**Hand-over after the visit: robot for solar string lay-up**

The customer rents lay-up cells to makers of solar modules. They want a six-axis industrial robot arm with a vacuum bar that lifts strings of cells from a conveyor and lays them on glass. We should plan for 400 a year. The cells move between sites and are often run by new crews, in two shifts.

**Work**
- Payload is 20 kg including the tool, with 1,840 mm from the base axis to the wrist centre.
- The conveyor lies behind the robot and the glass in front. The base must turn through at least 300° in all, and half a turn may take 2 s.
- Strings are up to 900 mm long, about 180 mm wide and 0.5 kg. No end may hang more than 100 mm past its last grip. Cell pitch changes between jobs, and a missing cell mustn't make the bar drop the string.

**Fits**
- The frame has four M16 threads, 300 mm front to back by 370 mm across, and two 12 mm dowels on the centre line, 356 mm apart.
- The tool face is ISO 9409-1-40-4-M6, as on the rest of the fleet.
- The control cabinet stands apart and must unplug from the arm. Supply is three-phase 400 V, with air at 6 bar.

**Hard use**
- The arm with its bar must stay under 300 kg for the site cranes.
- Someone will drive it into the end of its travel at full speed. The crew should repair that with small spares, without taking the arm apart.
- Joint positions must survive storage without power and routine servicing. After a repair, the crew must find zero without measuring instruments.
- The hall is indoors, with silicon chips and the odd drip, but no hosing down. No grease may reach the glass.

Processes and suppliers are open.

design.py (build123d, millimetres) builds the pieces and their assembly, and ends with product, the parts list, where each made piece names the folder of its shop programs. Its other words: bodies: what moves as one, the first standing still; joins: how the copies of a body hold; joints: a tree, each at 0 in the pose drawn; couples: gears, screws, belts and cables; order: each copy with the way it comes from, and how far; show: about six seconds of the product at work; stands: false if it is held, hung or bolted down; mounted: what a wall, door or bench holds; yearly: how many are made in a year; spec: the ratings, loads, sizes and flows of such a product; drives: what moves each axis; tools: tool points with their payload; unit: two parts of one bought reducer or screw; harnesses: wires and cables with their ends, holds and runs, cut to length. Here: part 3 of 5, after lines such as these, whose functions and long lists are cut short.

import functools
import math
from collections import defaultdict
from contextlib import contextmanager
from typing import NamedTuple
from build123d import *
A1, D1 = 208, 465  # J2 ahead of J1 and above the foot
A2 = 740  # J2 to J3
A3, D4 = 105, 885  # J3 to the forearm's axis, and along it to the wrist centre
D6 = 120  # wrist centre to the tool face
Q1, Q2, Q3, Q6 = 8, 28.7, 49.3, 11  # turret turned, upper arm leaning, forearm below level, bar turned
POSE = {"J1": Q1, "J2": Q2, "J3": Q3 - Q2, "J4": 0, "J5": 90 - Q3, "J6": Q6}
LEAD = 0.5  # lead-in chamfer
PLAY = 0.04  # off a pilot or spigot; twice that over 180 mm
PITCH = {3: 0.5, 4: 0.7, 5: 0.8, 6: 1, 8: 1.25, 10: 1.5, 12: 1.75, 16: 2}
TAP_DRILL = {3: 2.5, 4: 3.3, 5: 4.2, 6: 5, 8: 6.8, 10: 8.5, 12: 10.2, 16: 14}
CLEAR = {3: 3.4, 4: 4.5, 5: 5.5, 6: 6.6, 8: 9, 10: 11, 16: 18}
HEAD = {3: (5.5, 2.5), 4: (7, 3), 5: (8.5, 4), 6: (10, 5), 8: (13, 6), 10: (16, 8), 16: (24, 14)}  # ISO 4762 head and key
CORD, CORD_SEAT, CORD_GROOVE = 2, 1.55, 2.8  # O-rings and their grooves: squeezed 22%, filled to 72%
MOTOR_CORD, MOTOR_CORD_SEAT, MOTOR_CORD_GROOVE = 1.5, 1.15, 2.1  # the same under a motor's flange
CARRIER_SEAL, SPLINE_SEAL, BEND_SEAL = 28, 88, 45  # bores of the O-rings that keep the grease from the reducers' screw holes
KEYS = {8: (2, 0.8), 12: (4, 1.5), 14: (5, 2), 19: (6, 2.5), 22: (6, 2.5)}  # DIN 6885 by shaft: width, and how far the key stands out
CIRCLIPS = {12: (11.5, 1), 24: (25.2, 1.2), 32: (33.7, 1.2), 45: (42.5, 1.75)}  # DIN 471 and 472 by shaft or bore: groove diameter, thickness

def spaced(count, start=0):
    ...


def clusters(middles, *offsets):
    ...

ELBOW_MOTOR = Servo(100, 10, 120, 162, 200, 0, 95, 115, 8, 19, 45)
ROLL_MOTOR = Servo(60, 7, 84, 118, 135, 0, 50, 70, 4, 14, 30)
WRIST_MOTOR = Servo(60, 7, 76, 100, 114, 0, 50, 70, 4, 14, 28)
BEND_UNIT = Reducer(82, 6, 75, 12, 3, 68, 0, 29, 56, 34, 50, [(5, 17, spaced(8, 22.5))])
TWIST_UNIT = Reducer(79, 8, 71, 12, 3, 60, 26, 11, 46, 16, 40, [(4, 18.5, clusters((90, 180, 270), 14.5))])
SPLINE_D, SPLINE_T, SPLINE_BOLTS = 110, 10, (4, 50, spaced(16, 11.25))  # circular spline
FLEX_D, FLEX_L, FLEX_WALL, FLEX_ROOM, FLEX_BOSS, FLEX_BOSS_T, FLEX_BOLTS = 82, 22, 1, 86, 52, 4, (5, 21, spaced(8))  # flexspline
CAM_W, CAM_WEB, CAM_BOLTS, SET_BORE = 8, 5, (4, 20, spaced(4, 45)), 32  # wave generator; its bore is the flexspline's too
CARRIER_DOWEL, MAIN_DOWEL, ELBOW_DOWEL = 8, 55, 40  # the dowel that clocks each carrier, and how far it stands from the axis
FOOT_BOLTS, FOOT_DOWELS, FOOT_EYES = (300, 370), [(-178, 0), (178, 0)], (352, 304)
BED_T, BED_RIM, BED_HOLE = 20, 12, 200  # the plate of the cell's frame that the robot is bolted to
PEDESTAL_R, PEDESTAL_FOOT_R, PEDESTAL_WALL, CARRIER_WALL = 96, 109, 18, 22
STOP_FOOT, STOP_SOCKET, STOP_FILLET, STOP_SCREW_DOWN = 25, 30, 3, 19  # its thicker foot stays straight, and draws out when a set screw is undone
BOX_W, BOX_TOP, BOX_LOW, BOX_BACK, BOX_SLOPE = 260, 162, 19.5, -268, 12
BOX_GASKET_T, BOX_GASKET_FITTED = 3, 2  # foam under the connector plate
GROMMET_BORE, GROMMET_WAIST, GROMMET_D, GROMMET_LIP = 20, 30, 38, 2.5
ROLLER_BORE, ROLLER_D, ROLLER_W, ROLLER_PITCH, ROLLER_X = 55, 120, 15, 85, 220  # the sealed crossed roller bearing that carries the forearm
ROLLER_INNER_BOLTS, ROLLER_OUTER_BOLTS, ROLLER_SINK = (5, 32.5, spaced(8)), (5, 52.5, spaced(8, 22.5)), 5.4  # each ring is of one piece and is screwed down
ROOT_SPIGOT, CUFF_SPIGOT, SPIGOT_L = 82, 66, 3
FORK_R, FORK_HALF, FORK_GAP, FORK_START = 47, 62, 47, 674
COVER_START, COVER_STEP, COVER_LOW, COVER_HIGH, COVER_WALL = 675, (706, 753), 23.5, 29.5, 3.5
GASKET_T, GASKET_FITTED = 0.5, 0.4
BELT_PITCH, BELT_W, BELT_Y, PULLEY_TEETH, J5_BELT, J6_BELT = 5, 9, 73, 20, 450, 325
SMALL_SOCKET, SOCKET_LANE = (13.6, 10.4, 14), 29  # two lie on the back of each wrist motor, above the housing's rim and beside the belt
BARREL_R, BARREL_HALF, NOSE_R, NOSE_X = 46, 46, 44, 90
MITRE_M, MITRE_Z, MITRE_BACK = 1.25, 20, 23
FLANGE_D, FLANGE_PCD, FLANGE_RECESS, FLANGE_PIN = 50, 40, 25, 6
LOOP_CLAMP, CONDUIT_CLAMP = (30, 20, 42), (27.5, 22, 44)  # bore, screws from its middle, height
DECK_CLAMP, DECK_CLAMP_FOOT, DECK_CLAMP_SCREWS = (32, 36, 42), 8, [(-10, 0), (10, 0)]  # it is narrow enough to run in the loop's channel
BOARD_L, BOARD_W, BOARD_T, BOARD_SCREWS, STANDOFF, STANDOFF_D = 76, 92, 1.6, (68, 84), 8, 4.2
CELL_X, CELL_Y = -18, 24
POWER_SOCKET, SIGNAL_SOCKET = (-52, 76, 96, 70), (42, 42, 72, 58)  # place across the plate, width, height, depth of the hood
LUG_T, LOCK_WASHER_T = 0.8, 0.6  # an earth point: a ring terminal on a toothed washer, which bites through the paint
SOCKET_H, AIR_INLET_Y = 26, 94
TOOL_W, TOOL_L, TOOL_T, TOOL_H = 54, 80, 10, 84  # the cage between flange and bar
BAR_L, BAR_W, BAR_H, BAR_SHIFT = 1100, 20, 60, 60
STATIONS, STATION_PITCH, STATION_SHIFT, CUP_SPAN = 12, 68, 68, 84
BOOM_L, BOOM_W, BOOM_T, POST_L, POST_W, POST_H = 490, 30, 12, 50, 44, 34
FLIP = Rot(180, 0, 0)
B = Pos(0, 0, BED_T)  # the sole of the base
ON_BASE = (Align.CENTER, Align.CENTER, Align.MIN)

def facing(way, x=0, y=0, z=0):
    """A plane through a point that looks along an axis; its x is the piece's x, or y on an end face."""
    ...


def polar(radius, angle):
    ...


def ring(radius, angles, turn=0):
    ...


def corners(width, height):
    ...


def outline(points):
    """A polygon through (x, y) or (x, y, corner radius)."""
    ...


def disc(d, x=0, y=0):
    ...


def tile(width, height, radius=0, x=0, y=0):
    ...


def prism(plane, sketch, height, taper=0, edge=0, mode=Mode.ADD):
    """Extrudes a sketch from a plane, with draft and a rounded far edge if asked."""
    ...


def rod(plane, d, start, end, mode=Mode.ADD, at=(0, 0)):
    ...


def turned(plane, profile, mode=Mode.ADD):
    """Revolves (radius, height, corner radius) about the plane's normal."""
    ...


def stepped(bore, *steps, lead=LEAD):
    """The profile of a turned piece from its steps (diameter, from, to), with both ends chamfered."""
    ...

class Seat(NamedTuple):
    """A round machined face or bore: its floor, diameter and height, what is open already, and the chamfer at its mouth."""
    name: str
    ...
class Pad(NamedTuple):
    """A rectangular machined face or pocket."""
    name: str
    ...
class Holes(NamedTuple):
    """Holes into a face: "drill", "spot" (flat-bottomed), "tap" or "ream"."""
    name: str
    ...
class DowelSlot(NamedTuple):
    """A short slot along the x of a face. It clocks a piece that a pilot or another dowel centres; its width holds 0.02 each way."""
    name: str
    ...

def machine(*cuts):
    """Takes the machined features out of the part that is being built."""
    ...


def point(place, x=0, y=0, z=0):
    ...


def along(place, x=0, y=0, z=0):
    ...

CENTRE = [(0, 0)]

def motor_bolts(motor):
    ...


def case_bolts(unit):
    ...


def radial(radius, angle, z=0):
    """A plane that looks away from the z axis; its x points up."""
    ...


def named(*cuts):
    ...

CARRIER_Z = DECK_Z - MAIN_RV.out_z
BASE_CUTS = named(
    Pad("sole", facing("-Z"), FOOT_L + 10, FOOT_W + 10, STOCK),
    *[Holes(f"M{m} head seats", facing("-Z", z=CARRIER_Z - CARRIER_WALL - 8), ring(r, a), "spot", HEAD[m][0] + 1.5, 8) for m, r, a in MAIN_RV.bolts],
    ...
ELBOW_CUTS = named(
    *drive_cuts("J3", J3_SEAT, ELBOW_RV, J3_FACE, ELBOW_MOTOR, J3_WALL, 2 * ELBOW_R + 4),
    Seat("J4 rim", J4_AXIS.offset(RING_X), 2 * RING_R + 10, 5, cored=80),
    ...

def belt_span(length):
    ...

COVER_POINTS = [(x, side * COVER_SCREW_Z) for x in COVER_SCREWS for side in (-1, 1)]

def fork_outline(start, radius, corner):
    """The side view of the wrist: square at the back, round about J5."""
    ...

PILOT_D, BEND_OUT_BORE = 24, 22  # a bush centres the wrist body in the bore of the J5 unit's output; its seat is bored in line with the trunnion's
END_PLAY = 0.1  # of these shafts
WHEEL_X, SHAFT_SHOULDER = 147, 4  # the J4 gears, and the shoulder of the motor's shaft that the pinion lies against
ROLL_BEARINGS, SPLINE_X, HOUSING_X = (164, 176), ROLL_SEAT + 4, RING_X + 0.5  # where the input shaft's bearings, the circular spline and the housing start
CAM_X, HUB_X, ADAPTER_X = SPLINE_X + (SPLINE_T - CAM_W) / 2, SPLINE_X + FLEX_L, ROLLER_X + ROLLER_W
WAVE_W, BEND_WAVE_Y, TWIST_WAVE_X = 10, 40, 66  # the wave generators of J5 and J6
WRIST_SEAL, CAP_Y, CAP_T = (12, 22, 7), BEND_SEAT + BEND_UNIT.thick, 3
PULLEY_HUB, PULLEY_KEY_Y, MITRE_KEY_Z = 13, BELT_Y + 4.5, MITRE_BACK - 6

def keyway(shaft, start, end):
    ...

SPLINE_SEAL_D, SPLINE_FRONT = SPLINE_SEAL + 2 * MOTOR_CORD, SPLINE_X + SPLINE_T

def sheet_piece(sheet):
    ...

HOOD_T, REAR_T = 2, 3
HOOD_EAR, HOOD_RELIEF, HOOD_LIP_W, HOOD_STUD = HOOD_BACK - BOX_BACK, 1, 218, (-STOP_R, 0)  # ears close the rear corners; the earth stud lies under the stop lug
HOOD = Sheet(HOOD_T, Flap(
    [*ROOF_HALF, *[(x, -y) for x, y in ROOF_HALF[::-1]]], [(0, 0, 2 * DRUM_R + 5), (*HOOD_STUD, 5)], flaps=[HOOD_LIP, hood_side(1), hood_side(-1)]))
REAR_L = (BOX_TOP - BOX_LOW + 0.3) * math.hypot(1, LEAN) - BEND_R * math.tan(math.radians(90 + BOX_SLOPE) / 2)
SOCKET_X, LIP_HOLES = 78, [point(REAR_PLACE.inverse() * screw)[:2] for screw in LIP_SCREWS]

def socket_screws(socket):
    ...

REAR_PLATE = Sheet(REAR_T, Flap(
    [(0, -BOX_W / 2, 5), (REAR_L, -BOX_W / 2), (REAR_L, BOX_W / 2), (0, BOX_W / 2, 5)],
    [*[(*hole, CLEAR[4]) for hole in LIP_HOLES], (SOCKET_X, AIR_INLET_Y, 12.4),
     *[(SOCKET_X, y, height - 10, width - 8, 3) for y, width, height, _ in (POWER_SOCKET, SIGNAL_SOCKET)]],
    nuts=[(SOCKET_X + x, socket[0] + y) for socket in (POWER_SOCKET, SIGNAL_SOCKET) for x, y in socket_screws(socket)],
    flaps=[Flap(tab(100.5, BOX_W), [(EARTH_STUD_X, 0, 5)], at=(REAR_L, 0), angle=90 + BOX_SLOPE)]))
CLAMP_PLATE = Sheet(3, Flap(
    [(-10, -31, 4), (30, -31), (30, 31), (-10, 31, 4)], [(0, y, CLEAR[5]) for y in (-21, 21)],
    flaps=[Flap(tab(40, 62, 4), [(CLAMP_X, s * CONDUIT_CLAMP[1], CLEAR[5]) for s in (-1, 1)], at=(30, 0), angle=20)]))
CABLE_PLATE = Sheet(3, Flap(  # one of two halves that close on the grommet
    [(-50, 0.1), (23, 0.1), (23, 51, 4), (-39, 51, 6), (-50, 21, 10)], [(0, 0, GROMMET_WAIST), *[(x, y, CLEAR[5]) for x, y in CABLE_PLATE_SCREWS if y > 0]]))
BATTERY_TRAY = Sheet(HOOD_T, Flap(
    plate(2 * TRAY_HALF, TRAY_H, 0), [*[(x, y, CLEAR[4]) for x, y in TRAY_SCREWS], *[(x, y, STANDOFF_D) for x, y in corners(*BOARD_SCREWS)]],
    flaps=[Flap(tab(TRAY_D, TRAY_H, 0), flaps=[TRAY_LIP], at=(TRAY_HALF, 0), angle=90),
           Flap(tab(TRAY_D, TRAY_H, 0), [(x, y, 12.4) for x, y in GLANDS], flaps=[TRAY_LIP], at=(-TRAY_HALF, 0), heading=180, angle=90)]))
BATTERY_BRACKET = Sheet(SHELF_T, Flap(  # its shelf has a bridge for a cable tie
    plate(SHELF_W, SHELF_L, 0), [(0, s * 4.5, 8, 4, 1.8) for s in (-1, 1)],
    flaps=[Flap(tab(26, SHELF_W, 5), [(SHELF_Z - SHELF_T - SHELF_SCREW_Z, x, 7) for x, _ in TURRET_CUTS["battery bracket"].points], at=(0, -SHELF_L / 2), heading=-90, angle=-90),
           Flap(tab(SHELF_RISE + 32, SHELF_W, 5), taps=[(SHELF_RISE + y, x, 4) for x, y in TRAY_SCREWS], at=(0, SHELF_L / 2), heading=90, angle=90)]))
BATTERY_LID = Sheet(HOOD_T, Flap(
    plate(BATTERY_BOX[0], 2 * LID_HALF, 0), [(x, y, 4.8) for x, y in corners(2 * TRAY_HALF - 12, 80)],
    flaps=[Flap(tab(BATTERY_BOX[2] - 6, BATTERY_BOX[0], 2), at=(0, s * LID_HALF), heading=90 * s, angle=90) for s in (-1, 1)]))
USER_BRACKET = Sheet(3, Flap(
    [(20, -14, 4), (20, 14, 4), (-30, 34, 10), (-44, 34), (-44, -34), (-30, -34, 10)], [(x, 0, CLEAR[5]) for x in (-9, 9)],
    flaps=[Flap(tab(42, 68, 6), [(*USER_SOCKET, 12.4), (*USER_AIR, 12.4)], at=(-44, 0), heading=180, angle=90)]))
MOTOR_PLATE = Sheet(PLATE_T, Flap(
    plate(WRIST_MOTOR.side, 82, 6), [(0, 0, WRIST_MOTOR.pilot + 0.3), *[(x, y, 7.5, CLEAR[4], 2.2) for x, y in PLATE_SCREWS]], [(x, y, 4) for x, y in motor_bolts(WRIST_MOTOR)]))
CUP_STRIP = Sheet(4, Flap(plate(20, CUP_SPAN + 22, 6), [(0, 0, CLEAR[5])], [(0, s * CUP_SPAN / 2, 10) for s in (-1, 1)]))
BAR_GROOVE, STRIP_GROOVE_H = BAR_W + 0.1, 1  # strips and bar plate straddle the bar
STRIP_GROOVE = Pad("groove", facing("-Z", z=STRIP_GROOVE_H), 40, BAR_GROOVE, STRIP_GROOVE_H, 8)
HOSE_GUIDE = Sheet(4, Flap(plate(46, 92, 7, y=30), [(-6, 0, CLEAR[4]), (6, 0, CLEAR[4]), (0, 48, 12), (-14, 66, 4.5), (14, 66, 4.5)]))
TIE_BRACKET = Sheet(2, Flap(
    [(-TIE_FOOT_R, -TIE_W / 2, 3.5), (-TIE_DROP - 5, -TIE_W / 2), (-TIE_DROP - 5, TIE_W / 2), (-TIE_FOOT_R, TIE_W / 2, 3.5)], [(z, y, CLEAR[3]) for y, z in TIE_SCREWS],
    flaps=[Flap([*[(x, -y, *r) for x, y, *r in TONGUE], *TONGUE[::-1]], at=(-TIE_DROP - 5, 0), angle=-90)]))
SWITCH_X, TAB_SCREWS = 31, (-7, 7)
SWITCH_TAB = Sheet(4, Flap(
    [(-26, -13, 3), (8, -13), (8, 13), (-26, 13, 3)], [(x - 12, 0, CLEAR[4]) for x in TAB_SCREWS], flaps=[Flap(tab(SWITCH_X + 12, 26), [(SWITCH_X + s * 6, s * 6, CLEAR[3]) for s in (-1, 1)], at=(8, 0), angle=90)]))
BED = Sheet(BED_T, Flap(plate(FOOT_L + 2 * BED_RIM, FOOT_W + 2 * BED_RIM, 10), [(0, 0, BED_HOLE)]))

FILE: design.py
BED_CUTS = named(Holes("foot screws", Plane(B), corners(*FOOT_BOLTS), "tap", 16, BED_T, True), Holes("dowels", Plane(B), FOOT_DOWELS, "ream", 12, BED_T, True))


def make_bed_plate():
    with BuildPart() as bed:
        extrude(BED.base.sketch(), BED_T)
        machine(*BED_CUTS.values())
    return bed.part


def make_box_hood():
    return sheet_piece(HOOD)


def make_connector_plate():
    return sheet_piece(REAR_PLATE)


def make_box_gasket():
    with BuildPart() as gasket:
        with BuildSketch():
            add(tile(REAR_L - 1, BOX_W - 1, 5, REAR_L / 2))
            add(tile(REAR_L, HOOD_LIP_W + 2, 3, REAR_L / 2 + 18), mode=Mode.SUBTRACT)
            with Locations(*[Pos(*hole) for hole in LIP_HOLES]):
                Circle(CLEAR[4] / 2, mode=Mode.SUBTRACT)
        extrude(amount=BOX_GASKET_T)
    return gasket.part


def make_clamp_plate():
    return sheet_piece(CLAMP_PLATE)


def make_cable_plate():
    return sheet_piece(CABLE_PLATE)


def make_battery_box():
    return sheet_piece(BATTERY_TRAY)


def make_battery_bracket():
    return sheet_piece(BATTERY_BRACKET)


def make_battery_lid():
    return sheet_piece(BATTERY_LID)


def make_user_bracket():
    return sheet_piece(USER_BRACKET)


def make_motor_plate():
    return sheet_piece(MOTOR_PLATE)


def make_cup_strip():
    with BuildPart() as strip:
        add(sheet_piece(CUP_STRIP))
        machine(STRIP_GROOVE)
    return strip.part


def make_hose_guide():
    return sheet_piece(HOSE_GUIDE)


def make_switch_tab():
    return sheet_piece(SWITCH_TAB)


def make_cover_gasket():
    with BuildPart() as gasket:
        with BuildSketch():
            add(fork_outline(COVER_START, FORK_R, 15))
            add(fork_outline(COVER_START + 4, FORK_R - 4, 11), mode=Mode.SUBTRACT)
            with Locations(*COVER_POINTS):
                Circle(4.3)
                Circle(CLEAR[3] / 2, mode=Mode.SUBTRACT)
        extrude(amount=GASKET_T)
    return gasket.part


def make_tie_bracket():
    return sheet_piece(TIE_BRACKET)


def make_battery_board():
    with BuildPart() as board:
        with BuildSketch():
            Rectangle(BOARD_L, BOARD_W)
            with Locations(*corners(*BOARD_SCREWS)):
                Circle(1.6, mode=Mode.SUBTRACT)
            with Locations((CELL_X, CELL_Y), (CELL_X, -CELL_Y)):
                with Locations((2.75, 6), (49.25, -6)):  # rivets of the cell holders
                    Circle(1.3, mode=Mode.SUBTRACT)
        extrude(amount=BOARD_T)
    return board.part


# ================================================================ boom and vacuum bar
class Block(NamedTuple):
    """A milled block that stands on z = 0."""
    size: tuple
    cuts: dict


def block_piece(block):
    with BuildPart() as part:
        Box(*block.size, align=ON_BASE)
        machine(*block.cuts.values())
    return part.part


CAGE_L, CAGE_SCREWS, CAGE_PINS = TOOL_L - 2 * TOOL_T, (-21, 0, 21), (-10.5, 10.5)
CAGE_FACES = {way: facing(way, z=TOOL_T / 2).offset(CAGE_L / 2) for way in ("+X", "-X")}
CAGE_ENDS = [Holes(f"{way} cheek", face, [(y, 0) for y in CAGE_SCREWS], "tap", 5, 10.5) for way, face in CAGE_FACES.items()]
CAGE_DOWELS = [Holes(f"{way} dowels", face, [(y, 0) for y in CAGE_PINS], "ream", 4, 8) for way, face in CAGE_FACES.items()]
TOOL_PLATE = Block((CAGE_L, TOOL_W, TOOL_T + SPIGOT_L), named(
    Seat("flange face", facing("+Z", z=TOOL_T), 90, SPIGOT_L, lead=LEAD, boss=FLANGE_RECESS - PLAY),  # ISO 9409-1-40-4-M6
    Holes("flange holes", facing("+Z", z=TOOL_T), ring(FLANGE_PCD / 2, spaced(4, 45)), "drill", CLEAR[6], TOOL_T, True),
    Holes("dowel", facing("+Z", z=TOOL_T), [(0, -FLANGE_PCD / 2)], "ream", FLANGE_PIN, TOOL_T, True), *CAGE_ENDS, *CAGE_DOWELS))
SADDLE_L, SADDLE_W, SADDLE_DEPTH, BAR_SCREWS = 180, 30, 10, [(x, 0) for x in clusters([0], 52, 67, 82)]  # the bar plate straddles the bar
CHEEK_X, CHEEK_H, CHEEK_SCREW_Y = (TOOL_L - TOOL_T) / 2, TOOL_H - TOOL_T, 20
BAR_PLATE = Block((SADDLE_L, TOOL_W, TOOL_T + SADDLE_DEPTH), named(
    *[Pad(f"hose room {k}", facing("-Z", x, y, TOOL_T + SADDLE_DEPTH + 0.5), 64, 24, TOOL_T + SADDLE_DEPTH + 0.5, 8) for k, (x, y) in enumerate(corners(TOOL_L + 68, SADDLE_W + 24))],
    Pad("groove", facing("+Z", z=TOOL_T), SADDLE_L + 20, BAR_GROOVE, SADDLE_DEPTH, 8),
    Holes("bar holes", facing("+Z", z=TOOL_T), BAR_SCREWS, "drill", CLEAR[5], TOOL_T, True),
    Holes("cheek holes", facing("+Z", z=TOOL_T + SADDLE_DEPTH), corners(2 * CHEEK_X, 2 * CHEEK_SCREW_Y), "drill", CLEAR[5], TOOL_T + SADDLE_DEPTH, True),
    Holes("dowels", facing("+Z", z=TOOL_T), ring(CHEEK_X, (0, 180)), "ream", 4, TOOL_T, True)))
CHEEK_FOOT, CHEEK_ROW = facing("-Y", 0, -CHEEK_H / 2, TOOL_T / 2), (CHEEK_H - TOOL_T) / 2
TOOL_CHEEK = Block((TOOL_W, CHEEK_H, TOOL_T), named(
    Pad("window", facing("+Z", 0, -3, -0.5), 26, 42, TOOL_T + 0.5, 5.5),
    *[Holes(name, facing("+Z", z=TOOL_T), [(x, CHEEK_ROW) for x in row], kind, d, TOOL_T, True)
      for name, row, kind, d in (("screw holes", CAGE_SCREWS, "drill", CLEAR[5]), ("dowel", CAGE_PINS[:1], "ream", 4))],
    DowelSlot("dowel slot", facing("+Z", CAGE_PINS[1], CHEEK_ROW, TOOL_T), 4, TOOL_T + 0.5),
    Holes("foot screws", CHEEK_FOOT, ring(CHEEK_SCREW_Y, (0, 180)), "tap", 5, 12),
    Holes("foot dowel", CHEEK_FOOT, CENTRE, "ream", 4, 8)))
BOOM_POST = Block((POST_L, POST_W, POST_H), named(
    Holes("screw holes", facing("+Z", z=POST_H), ELBOW_CUTS["boom screws"].points, "drill", CLEAR[6], POST_H, True),
    Holes("guide screws", facing("-Y", 0, -POST_W / 2, POST_H / 2), [(-6, 0), (6, 0)], "tap", 4, 11)))
EJECTOR_X, EJECTOR_SCREWS = 375, (-30, 30)
BOOM_END = BOOM_L - POST_L / 2
BOOM_CUTS = named(
    Holes("post holes", facing("+Z", z=BOOM_T), ELBOW_CUTS["boom screws"].points, "drill", CLEAR[6], BOOM_T, True),
    Holes("ejector holes", facing("-Z", EJECTOR_X), [(x, 0) for x in EJECTOR_SCREWS], "drill", CLEAR[4], BOOM_T, True),
    Holes("tab screws", facing("-Z", BOOM_END - 26), [(x, 0) for x in TAB_SCREWS], "tap", 4, BOOM_T, True))
STATION_X = [STATION_SHIFT + (k - (STATIONS - 1) / 2) * STATION_PITCH for k in range(STATIONS)]
PORT_X, FEED_X = [x + math.copysign(STATION_PITCH / 2, x) for x in STATION_X], 102
BAR_CUTS = named(
    Holes("feed port", facing("-Z", FEED_X), CENTRE, "tap", 5, BAR_H / 2 - 2, True),
    *[Holes(f"{way} ports", facing(way, z=BAR_H / 2).offset(BAR_W / 2), [(x, 0) for x in PORT_X], "tap", 5, 7, True) for way in ("+Y", "-Y")],
    *[Holes(f"{way} plug", facing(way, BAR_SHIFT, 0, BAR_H / 2).offset(BAR_L / 2), CENTRE, "tap", 10, 14, True) for way in ("+X", "-X")])


def make_tool_plate():
    return block_piece(TOOL_PLATE)


def make_bar_plate():
    return block_piece(BAR_PLATE)


def make_tool_cheek():
    return block_piece(TOOL_CHEEK)


def make_boom_post():
    return block_piece(BOOM_POST)


def make_boom():
    with BuildPart() as boom:
        prism(Plane.XY, tile(BOOM_L, BOOM_W, 0, BOOM_END - BOOM_L / 2), BOOM_T)
        machine(*BOOM_CUTS.values())
    return boom.part


SLOT_LIP = 1.6
T_SLOT = [(0, 3), (SLOT_LIP, 3), (SLOT_LIP, 5.5), (3.6, 5.5), (6.5, 2.6)]  # slot 6 of the 20 mm profile series: depth, half width


def bar_section():
    """A 20 x 60 profile with six T-slots and the vacuum channel in its middle."""
    t_slot = outline([(-x, y) for x, y in T_SLOT] + [(-x, -y) for x, y in T_SLOT[::-1]])
    with BuildSketch() as section:
        RectangleRounded(BAR_W, BAR_H, 1.5)
        Circle(TAP_DRILL[10] / 2, mode=Mode.SUBTRACT)
        with PolarLocations(BAR_H / 2, 2, 90):
            add(t_slot, mode=Mode.SUBTRACT)
        with GridLocations(0, BAR_H - 24, 1, 2), PolarLocations(BAR_W / 2, 2):
            add(t_slot, mode=Mode.SUBTRACT)
    return section.sketch


def make_vacuum_bar():
    with BuildPart() as bar:
        prism(facing("+X", BAR_SHIFT - BAR_L / 2, 0, BAR_H / 2), bar_section(), BAR_L)
        machine(*BAR_CUTS.values())
    return bar.part


# ================================================================ bought: motors and reducers
def hexagon(plane, across, start, end, mode=Mode.ADD):
    return prism(plane.offset(start), outline(ring(across / math.sqrt(3), spaced(6))), end - start, mode=mode)


def tube(bore, d, start, end, mode=Mode.ADD):
    return turned(Plane.XY, [(bore / 2, start), (d / 2, start), (d / 2, end), (bore / 2, end)], mode)


def thread(d, start, end, male=True, pitch=None):
    ends = [list(p) if isinstance(p, (list, tuple)) else [0, 0, p] for p in (start, end)]
    return {"male": male, "d": d, "pitch": pitch or PITCH[d], "from": ends[0], "to": ends[1]}


def motor_section(motor, fins=False):
    """A square with its corners cut back for the flange's screws."""
    half, notch = motor.side / 2, motor_bolts(motor)[0][0] - HEAD[motor.screw][0] / 2 - 1.2
    quarter = [(half, notch - 1, 1.5), (notch, notch, HEAD[motor.screw][0] / 2), (notch - 1, half, 1.5)]
    with BuildSketch() as section:
        add(outline([(*point(Rot(0, 0, turn), x, y)[:2], r) for turn in spaced(4) for x, y, r in quarter]))
        if fins:
            with PolarLocations(half, 4):
                with GridLocations(0, 7, 1, 9):
                    Rectangle(6, 3.5, mode=Mode.SUBTRACT)
    return section.sketch


def motor_sockets(motor):
    """The mouths of the power and the encoder socket; z points out of them."""
    half = motor.side / 2
    if motor is WRIST_MOTOR:
        return [Plane((4, SOCKET_LANE, -motor.length - k * SMALL_SOCKET[1] + 1), (0, 1, 0), (-1, 0, 0)) for k in (1.5, 0.5)]
    if motor is ROLL_MOTOR:
        return [Plane((half + 11, y, -40), (0, 1, 0), (0, 0, -1)) for y in (-10, 10)]
    return [facing("+X", half + 14, 0, -z) for z in (motor.brake - 22, motor.length - 18)]


def make_motor(motor):
    """Flange and stator housing: the face is z = 0, the shaft points up."""
    pilot_l = 5 if motor.side >= 100 else 3
    with BuildPart() as case:
        prism(facing("+Z", z=-motor.flange), tile(motor.side, motor.side, motor.side / 12), motor.flange)
        prism(facing("+Z", z=-motor.stator), motor_section(motor, motor.cap > 0), motor.stator - motor.flange)
        if motor.cap:
            prism(facing("-Z", z=10 - motor.stator), motor_section(motor), 10)  # the rear shield ends the fins
        turned(Plane.XY, stepped(0, (motor.pilot - PLAY, -1, pilot_l)))
        machine(Holes("flange", Plane.XY, motor_bolts(motor), "drill", CLEAR[motor.screw], motor.flange, True))
        rod(Plane.XY, 0.5 * motor.side + 1, -motor.stator, -motor.flange - 8, Mode.SUBTRACT)
        rod(Plane.XY, motor.shaft + (0.1 if motor.side >= 100 else 3.1), -motor.stator, pilot_l, Mode.SUBTRACT)
        if motor is ROLL_MOTOR:
            for mouth in motor_sockets(motor):  # sealed M12 sockets
                prism(mouth.offset(-26), tile(17, 23, 2, y=-3), 16)
                rod(mouth, 14, -10, 0)
    return case.part


def small_socket(mouth):
    width, height, length = SMALL_SOCKET
    prism(mouth.offset(-length), tile(width, height, 1), length)


def motor_socket(mouth, d):
    prism(mouth.offset(-34), tile(d + 6, d + 6, 3), 22)
    rod(mouth, d, -12, 0)


PLUG_THREADS = (28, 22)  # coupling nuts of the M23 power and M17 encoder plugs, drawn to their outside size


def make_motor_brake(motor):
    with BuildPart() as brake:
        prism(facing("+Z", z=-motor.brake), motor_section(motor), motor.brake - motor.stator, edge=1)
        rod(Plane.XY, motor.shaft + 0.1, -motor.brake, 0, Mode.SUBTRACT)
        rod(Plane.XY, 0.6 * motor.side + 2, -motor.stator - 12.3, -motor.stator - 7.7, Mode.SUBTRACT)
        if motor.side >= 100:
            motor_socket(motor_sockets(motor)[0], PLUG_THREADS[0])
    return brake.part

def make_motor_encoder(motor):
    high, back = motor.length - motor.brake, facing("-Z", z=-motor.brake)
    with BuildPart() as encoder:
        dome, lid = 3 * (motor is ELBOW_MOTOR), 6 * (motor is ROLL_MOTOR)
        prism(back, disc(motor.cap) if motor.cap else motor_section(motor), high - dome - lid, edge=4 if motor.cap else 1.2)
        if lid:
            prism(back, disc(0.8 * motor.side), high, edge=2)
        if dome:
            turned(back.offset(high - dome), [(0, 0), (0.42 * motor.side, 0), (0.25 * motor.side, dome, 60), (0, dome)])
            for x, y in corners(0.65 * motor.side, 0.65 * motor.side):  # heads of the cover's screws
                rod(back, HEAD[3][0], high - dome, high, at=(x, y))
                hexagon(Plane(back.location * Pos(x, y)), HEAD[3][1], high - 1.5, high, Mode.SUBTRACT)
        if motor.cap:
            with BuildSketch(back.offset(5)):
                with PolarLocations(motor.cap / 2, 24):
                    Rectangle(4, 5)
            extrude(amount=high - 11, mode=Mode.SUBTRACT)
        rod(back, 0.4 * motor.side + 4, 0, 9, Mode.SUBTRACT)
        if motor.side >= 100:
            motor_socket(motor_sockets(motor)[1], PLUG_THREADS[1])
        if motor is WRIST_MOTOR:
            for mouth in motor_sockets(motor):
                small_socket(mouth)
    return encoder.part


SHAFT_THREAD = 16


def make_motor_rotor(motor):
    """Shaft, magnet drum, brake disc and code disc."""
    with BuildPart() as rotor:
        turned(Plane.XY, stepped(0, (motor.shaft - 0.01, -motor.brake - 6, motor.shaft_l)))
        rod(Plane.XY, 0.5 * motor.side, -motor.stator + 6, -motor.flange - 14)
        rod(Plane.XY, 0.6 * motor.side, -motor.stator - 12, -motor.stator - 8)
        rod(Plane.XY, 0.4 * motor.side, -motor.brake - 5, -motor.brake - 3)
        width, proud = KEYS[motor.shaft]
        prism(radial(0, 0, 0.6 * motor.shaft_l), tile(0.7 * motor.shaft_l, width, width / 2), motor.shaft / 2 + proud)
        if motor.side >= 100:
            rod(Plane.XY, 6, motor.shaft_l - SHAFT_THREAD, motor.shaft_l, Mode.SUBTRACT)
        else:
            rod(Plane.XY, motor.shaft + 3, -motor.flange - 14, SHAFT_SHOULDER)
    return rotor.part


FLEXSPLINE_D = 42  # the cup of the J6 unit


def make_reducer_case(unit):
    """The flange's seat is z = 0, the output looks up."""
    pilot = unit.body - PLAY * (2 if unit.body > 180 else 1)
    with BuildPart() as case:
        turned(Plane.XY, stepped(0, (pilot, -unit.depth, 0), (unit.flange, 0, unit.thick), (pilot, unit.thick, unit.top)))
        machine(Holes("flange", facing("+Z", z=unit.thick), case_bolts(unit), "drill", CLEAR[unit.screw], unit.thick, True))
        rod(Plane.XY, unit.out_d + 0.16, output_start(unit) - 0.1, unit.top, Mode.SUBTRACT)
        rod(Plane.XY, unit.out_d - 20 if unit.screw >= 6 else FLEXSPLINE_D + 0.16 if unit is TWIST_UNIT else unit.bore, -unit.depth, unit.top, Mode.SUBTRACT)
        rod(Plane.XY, unit.out_d + 6.2, unit.top - 7.1, unit.top - 2.9, Mode.SUBTRACT)  # race of the output bearing
        if unit.depth:
            tube(unit.body - 2 * CORD_SEAT, unit.body, -8 - CORD_GROOVE / 2, -8 + CORD_GROOVE / 2, Mode.SUBTRACT)
        else:
            rod(Plane.XY, unit.bore + 2 * MOTOR_CORD_GROOVE, 0, MOTOR_CORD_SEAT, Mode.SUBTRACT)
    return case.part


def output_start(unit):
    return 4 - unit.depth if unit.screw >= 6 else 1 if unit.depth else 11


def output_threads(unit):
    return [Holes("output", facing("+Z", z=unit.out_z), ring(r, angles), "tap", m, 2 * m + 1, True) for m, r, angles in unit.bolts]


def output_dowel(unit, radius):
    return Holes("dowel", facing("+Z", z=unit.out_z), [(radius, 0)], "spot", CARRIER_DOWEL, 11)


def make_reducer_output(unit, dowel=0):
    with BuildPart() as output:
        turned(Plane.XY, stepped(0, (unit.out_d - PLAY, output_start(unit), unit.out_z)))
        rod(Plane.XY, unit.out_d + 6, unit.top - 7, unit.top - 3)
        machine(*output_threads(unit))
        if dowel:
            rod(Plane.XY, unit.bore, -unit.depth, 0, Mode.SUBTRACT)
            rod(Plane.XY, 22, 0, unit.out_z, Mode.SUBTRACT)
            machine(output_dowel(unit, dowel))
        elif unit is BEND_UNIT:
            rod(Plane.XY, unit.bore, 0, CAP_Y - BEND_WAVE_Y + 0.5, Mode.SUBTRACT)
            rod(Plane.XY, BEND_OUT_BORE, 0, unit.out_z, Mode.SUBTRACT)
            middle = BEND_SEAL + MOTOR_CORD
            tube(middle - MOTOR_CORD_GROOVE, middle + MOTOR_CORD_GROOVE, unit.out_z - MOTOR_CORD_SEAT, unit.out_z, Mode.SUBTRACT)
        else:
            rod(Plane.XY, unit.bore, 0, 6, Mode.SUBTRACT)
        if unit is TWIST_UNIT:
            tube(unit.bore, FLEXSPLINE_D, TWIST_WAVE_X - NOSE_X, output_start(unit))
    return output.part


INPUT_GRIP = 18


def make_input_gear(unit, motor, gap):
    """The cycloidal reducer's input gear, in its motor's frame; its teeth lie inside the bought unit and are not drawn."""
    hub, end = motor.shaft_l + INPUT_GRIP, gap + unit.out_z - 6
    with BuildPart() as gear:
        turned(Plane.XY, stepped(CLEAR[6], (unit.bore - 4, 8, hub), (20, hub, end)))
        rod(Plane.XY, motor.shaft, 0, motor.shaft_l, Mode.SUBTRACT)
        keyway(motor.shaft, 0, motor.shaft_l)
        rod(Plane.XY, 11, hub, end, Mode.SUBTRACT)
    return gear.part


def make_circular_spline():
    """The three parts of J4's set lie where they do on its axis; their teeth are not drawn"""
    with BuildPart() as spline:
        turned(Plane.XY, stepped(FLEX_D + 0.16, (SPLINE_D - 0.02, SPLINE_X, SPLINE_FRONT)))
        machine(Holes("screw holes", facing("+Z", z=SPLINE_FRONT), ring(*SPLINE_BOLTS[1:]), "drill", CLEAR[4], SPLINE_T, True))
    return spline.part


def make_flexspline():
    floor = HUB_X - FLEX_BOSS_T / 2
    with BuildPart() as cup:
        turned(Plane.XY, stepped(SET_BORE, (FLEX_D, SPLINE_X, floor), lead=0.3))
        rod(Plane.XY, FLEX_D - 2 * FLEX_WALL, SPLINE_X, floor - FLEX_WALL, Mode.SUBTRACT)
        tube(SET_BORE, FLEX_BOSS, HUB_X - FLEX_BOSS_T, HUB_X)
        machine(Holes("screw holes", facing("+Z", z=HUB_X), ring(*FLEX_BOLTS[1:]), "drill", CLEAR[5], FLEX_BOSS_T, True))
    return cup.part


def make_j4_wave_generator():
    with BuildPart() as cam:
        turned(Plane.XY, stepped(SET_BORE, (FLEX_D - 2 * FLEX_WALL - 0.1, CAM_X, CAM_X + CAM_W)))
        rod(Plane.XY, FLEX_BOSS, CAM_X + CAM_WEB, CAM_X + CAM_W, Mode.SUBTRACT)
        machine(Holes("screw holes", facing("+Z", z=CAM_X + CAM_WEB), ring(*CAM_BOLTS[1:]), "drill", CLEAR[4], CAM_WEB, True))
    return cam.part


def make_wave_generator(unit):
    """The cam with its thin bearing, sold with a keyed bore."""
    with BuildPart() as cam:
        turned(Plane.XY, stepped(12, (unit.bore - 0.1, 0, WAVE_W)))
        keyway(12, 0, WAVE_W)
    return cam.part


MITRE_SCREW_Z = MITRE_BACK - 4


def make_mitre_gear():
    """The apex of the pitch cone is the origin."""
    r, m = MITRE_M * MITRE_Z / 2, MITRE_M
    cone = r * math.sqrt(2)
    toe, heel = 1 - 5.5 / cone, Plane((r, 0, r), (0, 1, 0), (1, 0, 1))
    flank = [(0.45 * m, -1.25 * m), (0.58 * m, -0.6 * m), (0.84 * m, 0), (1.08 * m, 0.55 * m), (1.45 * m, 1.2 * m)]
    gap = (heel * outline([(x, -h) for x, h in flank] + [(-x, -h) for x, h in flank[::-1]])).face()
    tip, root = (r + m / math.sqrt(2), r - m / math.sqrt(2)), (r - m, r + m)
    with BuildPart() as gear:
        turned(Plane.XY, [(4, toe * root[1]), (toe * root[0], toe * root[1]), (toe * tip[0], toe * tip[1]), tip, root, (root[0], MITRE_BACK), (4, MITRE_BACK)])
        cut = Solid.make_loft([Wire.make_polygon([Vector(v) * f for v in (e @ 0 for e in gap.outer_wire().order_edges())]) for f in (toe - 0.05, 1.05)], True)
        add([cut.rotate(Axis.Z, angle) for angle in spaced(MITRE_Z)], mode=Mode.SUBTRACT)
        keyway(8, 0, MITRE_BACK)
        rod(facing("+X", z=MITRE_SCREW_Z), 4, 0, r, Mode.SUBTRACT)
    return gear.part


PULLEY_R, BELT_LAND, BELT_TOOTH, BELT_BACK = BELT_PITCH * PULLEY_TEETH / (2 * math.pi), 0.57, 2.06, 1.17
PULLEY_FACE, PULLEY_HUB_D, PULLEY_SCREW_Z, PULLEY_SCREWS = BELT_W + 1, 30, 9.6, (0, 90)


def make_pulley(bore):
    """HTD 5M; the belt's middle is z = 0 and the hub is above."""
    with BuildPart() as pulley:
        with BuildSketch(Plane.XY.offset(-PULLEY_FACE / 2)):
            Circle(PULLEY_R - BELT_LAND)
            with PolarLocations(PULLEY_R - BELT_LAND, PULLEY_TEETH):
                SlotOverall(4.4, 3.4, mode=Mode.SUBTRACT)
        extrude(amount=PULLEY_FACE)
        for z in (-PULLEY_FACE / 2 - 1.2, PULLEY_FACE / 2):
            rod(Plane.XY, 36, z, z + 1.2)
        rod(Plane.XY, PULLEY_HUB_D, PULLEY_FACE / 2, PULLEY_HUB)
        rod(Plane.XY, bore, -10, PULLEY_HUB, Mode.SUBTRACT)
        keyway(bore, -10, PULLEY_HUB)
        for angle in PULLEY_SCREWS:
            rod(radial(0, angle, PULLEY_SCREW_Z), 4, 0, PULLEY_HUB_D / 2, Mode.SUBTRACT)
    return pulley.part


def make_belt(length):
    """Round two like pulleys, at the origin and along x."""
    span, land = belt_span(length), PULLEY_R - BELT_LAND
    arc = length / 2 - span

    def on_belt(s, h):
        if s >= length / 2:
            x, y = on_belt(s - length / 2, h)
            return span - x, -y
        x, y = polar(h, 90 - 180 * max(s - span, 0) / arc - 180 * min(s, 0) / arc)
        return x + min(max(s, 0), span), y

    tooth = [(-1.5, 0), (-1.2, 1.2), (-0.5, BELT_TOOTH - 0.1), (0.5, BELT_TOOTH - 0.1), (1.2, 1.2), (1.5, 0)]
    inside = [on_belt(k * BELT_PITCH + u, land - h) for k in range(round(length / BELT_PITCH)) for u, h in tooth]
    with BuildPart() as belt:
        with BuildSketch(Plane.XY.offset(-BELT_W / 2)):
            with Locations((span / 2, 0)):
                SlotCenterToCenter(span, 2 * (PULLEY_R + BELT_BACK))
            add(Face(Wire.make_polygon(inside[::-1])), mode=Mode.SUBTRACT)
        extrude(amount=BELT_W)
    return belt.part


# ================================================================ bought: standard parts and fittings
def make_screw(d, length):
    head, key = HEAD[d]
    with BuildPart() as screw:
        turned(Plane.XY, stepped(0, (d, -length, 0), (head, 0, d), lead=min(0.12 * d, 0.8)))
        hexagon(Plane.XY, key, 0.45 * d, d, Mode.SUBTRACT)
    return screw.part


def make_set_screw(d, length):
    with BuildPart() as screw:
        turned(Plane.XY, stepped(0, (d, -length, 0), lead=0.1 * d))
        hexagon(Plane.XY, d / 2, -0.4 * length, 0, Mode.SUBTRACT)
    return screw.part


def make_nut(d, across, height):
    with BuildPart() as nut:
        hexagon(Plane.XY, across, 0, height)
        rod(Plane.XY, d, 0, height, Mode.SUBTRACT)
    return nut.part


def make_ring(bore, d, height, lead=0.3):
    """Dowels, washers, shims, bearing rings and lip seals."""
    with BuildPart() as piece:
        turned(Plane.XY, stepped(bore, (d, 0, height), lead=lead))
    return piece.part


def make_bearing_ring(size, outer):
    """Balls, cage and seals are drawn as one with the outer ring, and run in the inner ring's groove"""
    bore, d, width = size
    land, race, play = bore + 0.32 * (d - bore), bore + 0.2 * (d - bore), 0.1
    with BuildPart() as bearing_ring:
        if outer:
            add(make_ring(land + 2 * play, d, width))
            tube(race + 2 * play, d - 1, 0.3 * width + play, 0.7 * width - play)
        else:
            add(make_ring(bore, land, width))
            tube(race, d, 0.3 * width, 0.7 * width, Mode.SUBTRACT)
    return bearing_ring.part


def make_o_ring(bore, cord=CORD):
    with BuildPart() as o_ring:
        Torus((bore + cord) / 2, cord / 2)
    return o_ring.part


ROLLER_FACE = facing("+Z", z=ROLLER_W)
ROLLER_THREADS = Holes("inner ring", ROLLER_FACE, ring(*ROLLER_INNER_BOLTS[1:]), "tap", 5, ROLLER_W, True)


def make_roller_ring(outer):
    """A ring of the crossed roller bearing. The rollers are drawn as a ridge on the inner one, and the two seals as one with the outer"""
    track, middle, half = ROLLER_PITCH / 2 + 0.05 * outer, ROLLER_W / 2, 3.5
    seat = (ROLLER_D if outer else ROLLER_BORE) / 2
    with BuildPart() as roller_ring:
        turned(Plane.XY, [(seat, 0, 0.6), (seat, ROLLER_W, 0.6), (track, ROLLER_W), (track, middle + half), (track + half, middle), (track, middle - half), (track, 0)])
        if outer:
            bolts = ring(*ROLLER_OUTER_BOLTS[1:])
            machine(Holes("counterbores", ROLLER_FACE, bolts, "spot", 9.5, ROLLER_SINK), Holes("screw holes", ROLLER_FACE, bolts, "drill", CLEAR[5], ROLLER_W, True))
            tube(ROLLER_D - 1.5, ROLLER_D, middle - 1.75, middle + 1.75, Mode.SUBTRACT)  # grease groove, with two ways to the rollers
            for angle in (-90, 90):
                rod(radial(0, angle, middle), 3, track, seat, Mode.SUBTRACT)
        else:
            machine(ROLLER_THREADS)
    return roller_ring.part


def make_circlip(d):
    floor, thick = CIRCLIPS[d]
    with BuildPart() as clip:
        tube(*sorted((floor, d + math.copysign(3.5, d - floor))), 0, thick)
        prism(Plane.XY, tile(d, d / 5, 0, -d / 2), thick, mode=Mode.SUBTRACT)
    return clip.part


def make_key(width, length):
    with BuildPart() as key:
        prism(Plane.XY, tile(length, width, width / 2), width)
    return key.part


HAMMER_L, HAMMER_W, HAMMER_T, HAMMER_NECK = 10, 5.8, 3.1, 1.3


def make_hammer_nut():
    """Turned and tight: its shoulders bear on z = 0, and the slot runs along x."""
    with BuildPart() as nut:
        for length, start, height in ((HAMMER_L, -HAMMER_T, HAMMER_T), (HAMMER_W, 0, HAMMER_NECK)):
            prism(Plane.XY.offset(start), outline([(x, y, 2.6 * (x * y > 0)) for x, y in corners(HAMMER_W, length)]), height)
        prism(facing("+X", -HAMMER_W), outline([(-4, -HAMMER_T), (4, -HAMMER_T), (9, 5 - HAMMER_T), (-9, 5 - HAMMER_T)]), 2 * HAMMER_W, mode=Mode.INTERSECT)
        rod(Plane.XY, 5, -HAMMER_T, HAMMER_NECK, Mode.SUBTRACT)
    return nut.part


def make_buffer(core, d, height):
    """A polyurethane tube, stretched over a pin or a stud's head."""
    return make_ring(core - 0.3, d, height, 1)


def make_clamp(bore, screws, height):
    """Two halves round a bore along x, standing on z = 0; they are drawn as one"""
    with BuildPart() as clamp:
        prism(Plane.XY, tile(20, 2 * screws + 12, 3), height)
        rod(facing("+X", z=height / 2), bore, -10, 10, Mode.SUBTRACT)
        for side in (-1, 1):
            rod(Plane.XY, CLEAR[5], 0, height, Mode.SUBTRACT, (0, side * screws))
            prism(facing("+Z", z=height / 2 - 0.4), tile(22, 3, 0, 0, side * (screws + 6)), 0.8, mode=Mode.SUBTRACT)
    return clamp.part


DECK_CLAMP_AXIS = facing("+X", z=DECK_CLAMP_FOOT + LOOP_CLAMP[0] / 2)
DECK_CLAMP_THREADS = Holes("inserts", facing("-Z"), DECK_CLAMP_SCREWS, "tap", 5, DECK_CLAMP_FOOT + 0.5, True)


def make_deck_clamp():
    """A conduit holder that stands on z = 0; its latched lid is drawn as one with it"""
    length, width, height = DECK_CLAMP
    with BuildPart() as clamp:
        prism(facing("+X", -length / 2), outline([(-width / 2, 0), (width / 2, 0), (width / 2, height, 12), (-width / 2, height, 12)]), length)
        rod(DECK_CLAMP_AXIS, LOOP_CLAMP[0], -length / 2, length / 2, Mode.SUBTRACT)
        machine(DECK_CLAMP_THREADS)
    return clamp.part


PLUG_RISE, PLUG_REACH = 17, 46


def make_angled_plug(d):
    """It screws on a motor's socket, whose mouth is z = 0; the cable leaves along x."""
    with BuildPart() as plug:
        turned(Plane.XY, [(d / 2, -10), (d / 2 + 3, -10, 1), (d / 2 + 3, 5, 1), (d / 2, 5), (d / 2, PLUG_RISE + d / 2, d / 2 - 2), (0, PLUG_RISE + d / 2), (0, 0), (d / 2, 0)])
        turned(facing("+X", z=PLUG_RISE), stepped(0, (d - 5, 0, PLUG_REACH - 16), (d - 1, PLUG_REACH - 16, PLUG_REACH), lead=2))
    return plug.part


def make_heavy_socket(socket):
    """A bulkhead housing with two locking levers; the panel's face is z = 0."""
    _, width, height, _ = socket
    with BuildPart() as housing:
        prism(Plane.XY, tile(height + 22, width + 2, 4), 4)
        prism(Plane.XY, tile(height, width, 5), SOCKET_H)
        for side in (-1, 1):
            lever = [(side * x, z, 3) for x, z in ((height / 2 - 26, 10), (height / 2 - 4, 10), (height / 2 + 1, 38), (height / 2 - 16, 38))]
            for y in (width / 2 - 0.5, -width / 2 - 3.5):
                prism(facing("-Y", y=y + 4), outline(lever), 4)
            prism(facing("+Z", z=16), tile(8, width - 26, 2, side * (height / 2 + 3)), 20)
        prism(facing("+Z", z=SOCKET_H), tile(height + 0.2, width + 0.2, 1), 20, mode=Mode.SUBTRACT)
        machine(Holes("flange", facing("+Z", z=4), socket_screws(socket), "drill", CLEAR[4], 4, True))
    return housing.part


INSERT_L = 14


def make_heavy_insert(socket):
    with BuildPart() as insert:
        prism(facing("-Z"), tile(socket[2] - 14, socket[1] - 12, 3), INSERT_L)
    return insert.part


def hood_glands(socket):
    return [(0, y, 25) for y in (-17, 17)] if socket is POWER_SOCKET else [(-8, 0, 20)]


def make_heavy_hood(socket):
    _, width, height, depth = socket
    with BuildPart() as hood:
        prism(Plane.XY, tile(height, width, 7), depth, 2, edge=3)
        for x, y, d in hood_glands(socket):
            rod(Plane.XY, d, depth - 11, depth, Mode.SUBTRACT, (x, y))
    return hood.part


def make_gland(d, bore):
    with BuildPart() as gland:
        turned(Plane.XY, [(bore / 2, -8), (d / 2, -8), (d / 2, 6), (d / 2 + 1.4, 6), (d / 2 + 1.4, 22, 3), (bore / 2, 22)])
        for start, end in ((0, 3.5), (6, 15)):
            hexagon(Plane.XY, d + 3, start, end)
        rod(Plane.XY, bore, -8, 22, Mode.SUBTRACT)
    return gland.part


BULKHEAD_OUT, BULKHEAD_IN = 16, 18


def make_bulkhead(bore):
    """An air union or a round socket, held in a panel by a thin nut."""
    with BuildPart() as bulkhead:
        turned(Plane.XY, stepped(0, (10.5, -BULKHEAD_IN, -13), (12, -13, 0), (13, 0, BULKHEAD_OUT)))
        hexagon(Plane.XY, 17, 0, 5)
        if bore:
            rod(Plane.XY, bore, -BULKHEAD_IN, BULKHEAD_OUT, Mode.SUBTRACT)
    return bulkhead.part


def make_bush(bore, shank, depth, head, height):
    """A clinch nut or a cable bush: its head stands on z = 0."""
    with BuildPart() as bush:
        turned(Plane.XY, stepped(bore, (shank, -depth, 0), (head, 0, height), lead=0.3))
    return bush.part


def make_grommet():
    """It is slit to go round the harness; the slit is drawn shut"""
    thick = CABLE_PLATE.thick
    with BuildPart() as grommet:
        turned(Plane.XY, stepped(GROMMET_BORE, (GROMMET_D, -GROMMET_LIP, 0), (GROMMET_WAIST + 0.4, 0, thick), (GROMMET_D, thick, thick + GROMMET_LIP), lead=1.5))
    return grommet.part


def make_standoff():
    return make_ring(3, STANDOFF_D, HOOD_T + STANDOFF, 0.1)


ELBOW_RISE, ELBOW_REACH, FITTING_H, FEED_THREAD = 12, 18.5, 19, 12


def make_push_in_elbow():
    with BuildPart() as elbow:
        turned(Plane.XY, [(0, -4), (2.5, -4), (2.5, 4), (4.5, 4), (4.5, ELBOW_RISE), (0, ELBOW_RISE)])
        hexagon(Plane.XY, 8, 0, 4)
        turned(facing("+X", z=ELBOW_RISE), stepped(0, (10.5, -5.5, ELBOW_REACH - 2.2), (9, ELBOW_REACH - 2.2, ELBOW_REACH)))
        rod(Plane.XY, 2.5, -4, ELBOW_RISE, Mode.SUBTRACT)
        rod(facing("+X", z=ELBOW_RISE), 4, -2, ELBOW_REACH, Mode.SUBTRACT)
    return elbow.part


def make_push_in_fitting():
    with BuildPart() as fitting:
        turned(Plane.XY, stepped(0, (5, -FEED_THREAD, 0), (11.8, 0, FITTING_H - 2.5), (10.5, FITTING_H - 2.5, FITTING_H)))
        hexagon(Plane.XY, 12, 0, 4)
        rod(Plane.XY, 2.5, -FEED_THREAD, 2, Mode.SUBTRACT)
        rod(Plane.XY, 6, 2, FITTING_H, Mode.SUBTRACT)
    return fitting.part


STEM_UP, STEM_DOWN = 44, 30


def make_cup_stem():
    """A sprung level compensator: a push-in port above, an M5 port below; its hexagon seats on z = 0. Plunger and sleeve are drawn as one"""
    with BuildPart() as stem:
        turned(Plane.XY, stepped(0, (8, -STEM_DOWN, 8 - STEM_DOWN), (6, 8 - STEM_DOWN, -11), (10, -11, 0), (9, 0, 22), (5, 22, STEM_UP - 14), (9, STEM_UP - 14, STEM_UP)))
        hexagon(Plane.XY, 13, 0, 4)
        rod(Plane.XY, 2.5, -STEM_DOWN, STEM_UP, Mode.SUBTRACT)
        rod(Plane.XY, 5, -STEM_DOWN, 6 - STEM_DOWN, Mode.SUBTRACT)
        rod(Plane.XY, 4, STEM_UP - 12, STEM_UP, Mode.SUBTRACT)
    return stem.part


SUCTION_D = 15  # lip diameter, free
SUCTION_H = 15  # height of the rubber
SUCTION_NECK = 4  # height of the neck
SUCTION_WALL = 1.2  # wall thickness at the neck
SUCTION_POST = 4.5  # diameter of the spigot that holds the cup
SUCTION_FOLDS = 1  # full folds above the lip: 1 is sold as 1.5 folds, 2 as 2.5
SUCTION_FOLD = 13.8  # diameter of the folds
SUCTION_DT = 5  # thread diameter, major
SUCTION_PITCH = 0.8  # thread pitch
SUCTION_LT = 4.5  # thread length
SUCTION_HEX = 8  # width across flats
SUCTION_HEX_H = 3  # height of the hexagon
SUCTION_BORE = 2.2  # suction bore
SUCTION_ORIFICE = 0.5  # restrictor: an uncovered cup leaks 2 l/min of the ejector's 40, so the others keep their grip


def make_suction_fitting():
    up, down = (Align.CENTER, Align.CENTER, Align.MIN), (Align.CENTER, Align.CENTER, Align.MAX)
    with BuildPart() as fitting:
        with BuildSketch():
            RegularPolygon(SUCTION_HEX / 2, 6, major_radius=False)
        extrude(amount=-SUCTION_HEX_H)
        Cylinder(SUCTION_DT / 2, SUCTION_LT, align=up)
        chamfer(fitting.faces().sort_by(Axis.Z)[-1].edges(), SUCTION_PITCH * 0.6)
        Cylinder(SUCTION_POST / 2, SUCTION_HEX_H + SUCTION_NECK, align=down)  # the spigot in the cup's neck
        Cylinder(SUCTION_BORE / 2, 100, mode=Mode.SUBTRACT)
        tube(SUCTION_ORIFICE, SUCTION_BORE, 0, 1)
    return fitting.part


def make_suction_cup():
    top, r = -SUCTION_HEX_H, SUCTION_POST / 2 + SUCTION_WALL
    pitch = (SUCTION_H - SUCTION_NECK) / (SUCTION_FOLDS + 0.6)
    outside = [(r, top), (r, top - SUCTION_NECK)]
    for k in range(SUCTION_FOLDS):  # out to the fold, in to the next waist
        z = top - SUCTION_NECK - k * pitch
        outside += [(SUCTION_FOLD / 2, z - 0.45 * pitch), (SUCTION_FOLD / 2, z - 0.55 * pitch), (r + 0.12 * SUCTION_D, z - pitch)]
    outside += [(SUCTION_D / 2, top - SUCTION_H)]
    with BuildPart() as cup:
        with BuildSketch(Plane.XZ):
            with BuildLine():
                Polyline(*outside, *[(x - SUCTION_WALL, z) for x, z in reversed(outside)], close=True)
            make_face()
        revolve(axis=Axis.Z)
    return cup.part


EJECTOR_L, EJECTOR_W, EJECTOR_H, VALVES_L = 86, 36, 40, 56
VACUUM_PORT = Plane(Pos(EJECTOR_L / 2 + 10, 4, 14) * Rot(-65, 0, 0)).offset(28)
EJECTOR_THREADS = Holes("foot", facing("-Z"), [(x, 0) for x in EJECTOR_SCREWS], "tap", 4, 9, True)


def make_vacuum_ejector():
    with BuildPart() as ejector:
        prism(Plane.XY, tile(EJECTOR_L, EJECTOR_W, 3), EJECTOR_H, edge=2)
        prism(facing("+Z", z=EJECTOR_H - 1), tile(EJECTOR_L + 2, 1), 1, mode=Mode.SUBTRACT)
        rod(facing("-X", z=14), 12, 0, EJECTOR_L / 2 + 10)
        rod(facing("-X", z=14), 6, EJECTOR_L / 2 - 4, EJECTOR_L / 2 + 10, Mode.SUBTRACT)
        machine(EJECTOR_THREADS)
    return ejector.part


def make_ejector_valves():
    end = EJECTOR_L / 2 + VALVES_L
    with BuildPart() as valves:
        prism(Plane.XY, tile(VALVES_L, EJECTOR_W, 3, end - VALVES_L / 2), 22)
        for side in (-1, 1):
            prism(facing("+Z", z=22), tile(32, 15, 2, end - 18, side * 9), 15, edge=1.5)  # supply and release coils
        rod(VACUUM_PORT, 12, -28, 0)
        rod(VACUUM_PORT, 6, -14, 0, Mode.SUBTRACT)
        rod(facing("+X", z=11), 9, end - 2, end + 6)
        rod(facing("+X", z=11), 4, end - 4, end + 6, Mode.SUBTRACT)
    return valves.part


SWITCH_SIDE = 24
SWITCH_THREADS = Holes("back", facing("-Z"), [(s * 6, s * 6) for s in (-1, 1)], "tap", 3, 6, True)


def make_vacuum_switch():
    with BuildPart() as switch:
        prism(Plane.XY, tile(SWITCH_SIDE, SWITCH_SIDE, 2), SWITCH_SIDE, edge=1)
        machine(SWITCH_THREADS)
        rod(Plane.XY, 4, SWITCH_SIDE - 10, SWITCH_SIDE, Mode.SUBTRACT)
    return switch.part


# ================================================================ places and order of assembly
T = B * Rot(0, 0, Q1)
U = T * Pos(A1, 0, D1) * Rot(0, Q2 - 90, 0)
E = U * Pos(A2, 0, 0) * Rot(0, POSE["J3"] + 90, 0)
F = E * Pos(0, 0, A3)
W = F * Pos(D4, 0, 0) * Rot(0, POSE["J5"], 0)
K = W * facing("+X", D6).location * Rot(0, 0, Q6)  # the tool: z away from the flange, x along the bar

PLACES, BODIES, JOINS, ORDER = defaultdict(list), defaultdict(list), [], [[]]


def copy(name, body, place):
    PLACES[name].append(place)
    BODIES[body].append(f"{name}-{len(PLACES[name])}")
    return BODIES[body][-1]


def step(copies, way, travel, **more):
    ORDER[-1].append({"put": copies, **({"from": way, "travel": travel} if ORDER[-1] and way else {}), **more})
    return copies[0]


def put(name, body, *places, side=1, travel=60, join=None, way=None, **more):
    """Copies of one piece that come down their own z, or up it, or from another way."""
    copies = [copy(name, body, place) for place in places]
    if join:
        JOINS.extend([one, *join] for one in copies)
    return step(copies, way or side and along(places[0], z=side), travel, **more)


def put_unit(parts, place, side=1, travel=150):
    return step([copy(name, body, place) for name, body in parts], along(place, z=side), travel)


def screws(d, length, body, *places, name="Screw"):
    return put(f"{name} M{d}x{length}", body, *places, travel=length + 15)


def bolt(frame, holes, grip, length, body, name="Screw"):
    return screws(holes.d, length, body, *[frame * place for place in holes.places(grip)], name=name)


def dowel(frame, holes, length, body, owner):
    # An m6 pin in a reamed hole; both are drawn at their nominal size
    put(f"Dowel {holes.d}x{length}", body, *[frame * place for place in holes.places(-holes.depth)], travel=length + 5, join=(owner, "press"))


@contextmanager
def bench(name, place, side=1, travel=150, way=None):
    """What is put inside is built aside, and then comes in along the place's z."""
    ORDER.append([])
    yield place
    steps = ORDER.pop()
    ORDER[-1].append({"group": name, "steps": steps})
    ORDER[-1].append({"put": [f"@{name}"], "from": way or along(place, z=side), "travel": travel})


def put_motor(axis, kind, body, place):
    put_unit([(f"{kind} motor", body), (f"{kind} motor brake", body), (f"{kind} motor encoder", body), (f"{kind} motor rotor", f"{axis} rotor")], place)


def put_bearing(name, place, inner, outer, side=1, onto=None, into=None):
    """inner and outer: the body of each ring. It is pressed onto a shaft or into a bore."""
    put_unit([(f"Bearing {name} inner ring", inner), (f"Bearing {name} outer ring", outer)], place, side, 60)
    count = len(PLACES[f"Bearing {name} inner ring"])
    JOINS.extend([f"Bearing {name} {which} ring-{count}", seat, "press"] for which, seat in (("inner", onto), ("outer", into)) if seat)


def put_cycloidal(axis, unit, dowel_radius, frame, cuts, seat, turn, body, carried):
    with bench(f"{axis} reducer", frame * seat.location) as place:
        step([copy(f"{axis} reducer case", body, place), copy(f"{axis} reducer carrier", carried, place * Rot(0, 0, turn))], None, 0)
        dowel(place * Rot(0, 0, turn), output_dowel(unit, dowel_radius), 20, carried, f"{axis} reducer carrier-1")  # the anvil bears on the carrier's back
        put(f"O-ring {unit.body - 3}", body, place * Pos(0, 0, -8), side=0, in_place="opened")
    bolt(frame, cuts[f"{axis} case screws"], unit.thick, {8: 30, 6: 22}[unit.screw], body)
    return place * Rot(0, 0, turn)

def put_main_motor(axis, kind, motor, frame, cuts, face, turn, body):
    with bench(f"{axis} motor", frame * face.location * FLIP * Rot(0, 0, turn), -1, 300) as place:
        put_motor(axis, kind, body, place)
        put(f"Motor seal {motor.pilot}", body, place * Pos(0, 0, MOTOR_CORD_SEAT / 2), side=0, in_place="opened")
        put(f"{axis} input gear", f"{axis} rotor", place, travel=70)
        put("Screw M6x30", f"{axis} rotor", place * Pos(0, 0, motor.shaft_l + INPUT_GRIP), travel=110)
    bolt(frame, cuts[f"{axis} motor screws"], motor.flange, 25, body)
    return place


def put_carrier_seal(body, frame, recess):
    put(f"O-ring {CARRIER_SEAL}", body, frame * recess.plane.offset(CORD_SEAT / 2).location, travel=15)


def bolt_carrier(unit, place, body):
    for holes in output_threads(unit):
        bolt(place, holes, CARRIER_WALL, {8: 35, 10: 40}[holes.d], body)


def put_clamp(name, size, body, place, length, under=0, way=None):
    """It closes round the harness. under: what its screws pass first, if they come from below it."""
    clamp = put(name, body, place, travel=60 if way else 25, way=way)
    heads = place * FLIP * Pos(0, 0, under) if under else place * Pos(0, 0, size[2])
    screws(5, length, body, *[heads * Pos(0, side * size[1]) for side in (-1, 1)])
    return place * Pos(0, 0, size[2] / 2), clamp


def put_plugs(body, frame, *ports):
    for port in ports:
        put({10: "Plug M10", 6: "Set screw M6x8", 4: "Set screw M4x6"}[port.d], body, frame * port.places()[0], travel=15)


def put_through(name, body, place, thick):
    """A fitting in a panel, with its nut behind."""
    put(name, body, place, travel=30)
    put("Thin nut M12", body, place * FLIP * Pos(0, 0, thick), travel=20)
    return place


def put_clinch_nuts(sheet, frame, body, owner):
    put("Clinch nut M4", body, *[frame * nut for nut in sheet.nuts()], travel=10, join=(owner, "press"))  # clinched


def put_earth_stud(sheet, place, owner):
    """Hands back the stud, and the face under its toothed washer."""
    stud = put("Earth stud", "base", place, side=-1, travel=20, join=(owner, "press"))  # clinched
    put("Toothed lock washer", "base", face := place * Pos(0, 0, sheet.thick), travel=15)
    put("Nut M5", "base", face * Pos(0, 0, LOCK_WASHER_T + LUG_T), travel=15)
    return stud, face


def put_key(body, shaft, seat):
    put(f"Key {seat.length}x{seat.width}", body, shaft * seat.plane.location, travel=5)


def put_pulley(bore, body, place, side):
    """One set screw bears on the key, the other on the shaft."""
    put(f"Pulley bore {bore}", body, place, side=side, travel=30)
    for angle, tip in zip(PULLEY_SCREWS, (bore / 2 + KEYS[bore][1], bore / 2)):
        put("Set screw M4x6", body, place * radial(tip + 6, angle, PULLEY_SCREW_Z).location, travel=10)


def put_mitre(body, apex, shaft, piece):
    put("Shim ring", body, apex * Pos(0, 0, MITRE_BACK), side=-1, travel=30)
    put_key(body, shaft, piece.cuts["gear key"])
    put("Mitre gear", body, apex, side=-1, travel=30)
    put("Set screw M4x6", body, apex * radial(4 + KEYS[8][1] + 6, 0, MITRE_SCREW_Z).location, travel=12)


def put_wave_generator(axis, shaft, piece, start, side):
    put_key(f"{axis} input", shaft, piece.cuts["wave key"])
    put(f"{axis} wave generator", f"{axis} input", shaft * Pos(0, 0, start), side=side, travel=40)
    put("Shaft circlip", f"{axis} input", shaft * Pos(0, 0, piece.grooves[0][2] + END_PLAY / 2), side=side, travel=40)


def put_buffer(axis, body, place):
    stud = put(f"{axis} crush stud", body, place, travel=15)
    put(f"{axis} buffer", body, place, travel=20, join=(stud, "press"))


def put_shaft_seal(body, place, owner):
    put("Wrist lip seal", body, place, travel=40, join=(owner, "press"))  # its oversize is not drawn


# ---------------------------------------------------------------- base, turret and upper arm
put("Base", "base", B)
put_carrier_seal("base", B, BASE_CUTS["J1 carrier seal"])
put("Plug M10", "base", B * facing("-Z", z=CARRIER_Z - CARRIER_WALL - 1).location, travel=15)
with bench("stop pin", B * BASE_CUTS["stop socket"].plane.offset(STOP_SOCKET).location, travel=60) as place:
    put("Stop pin", "base", place)
    put("Stop sleeve", "base", place, join=("Stop pin-1", "press"))
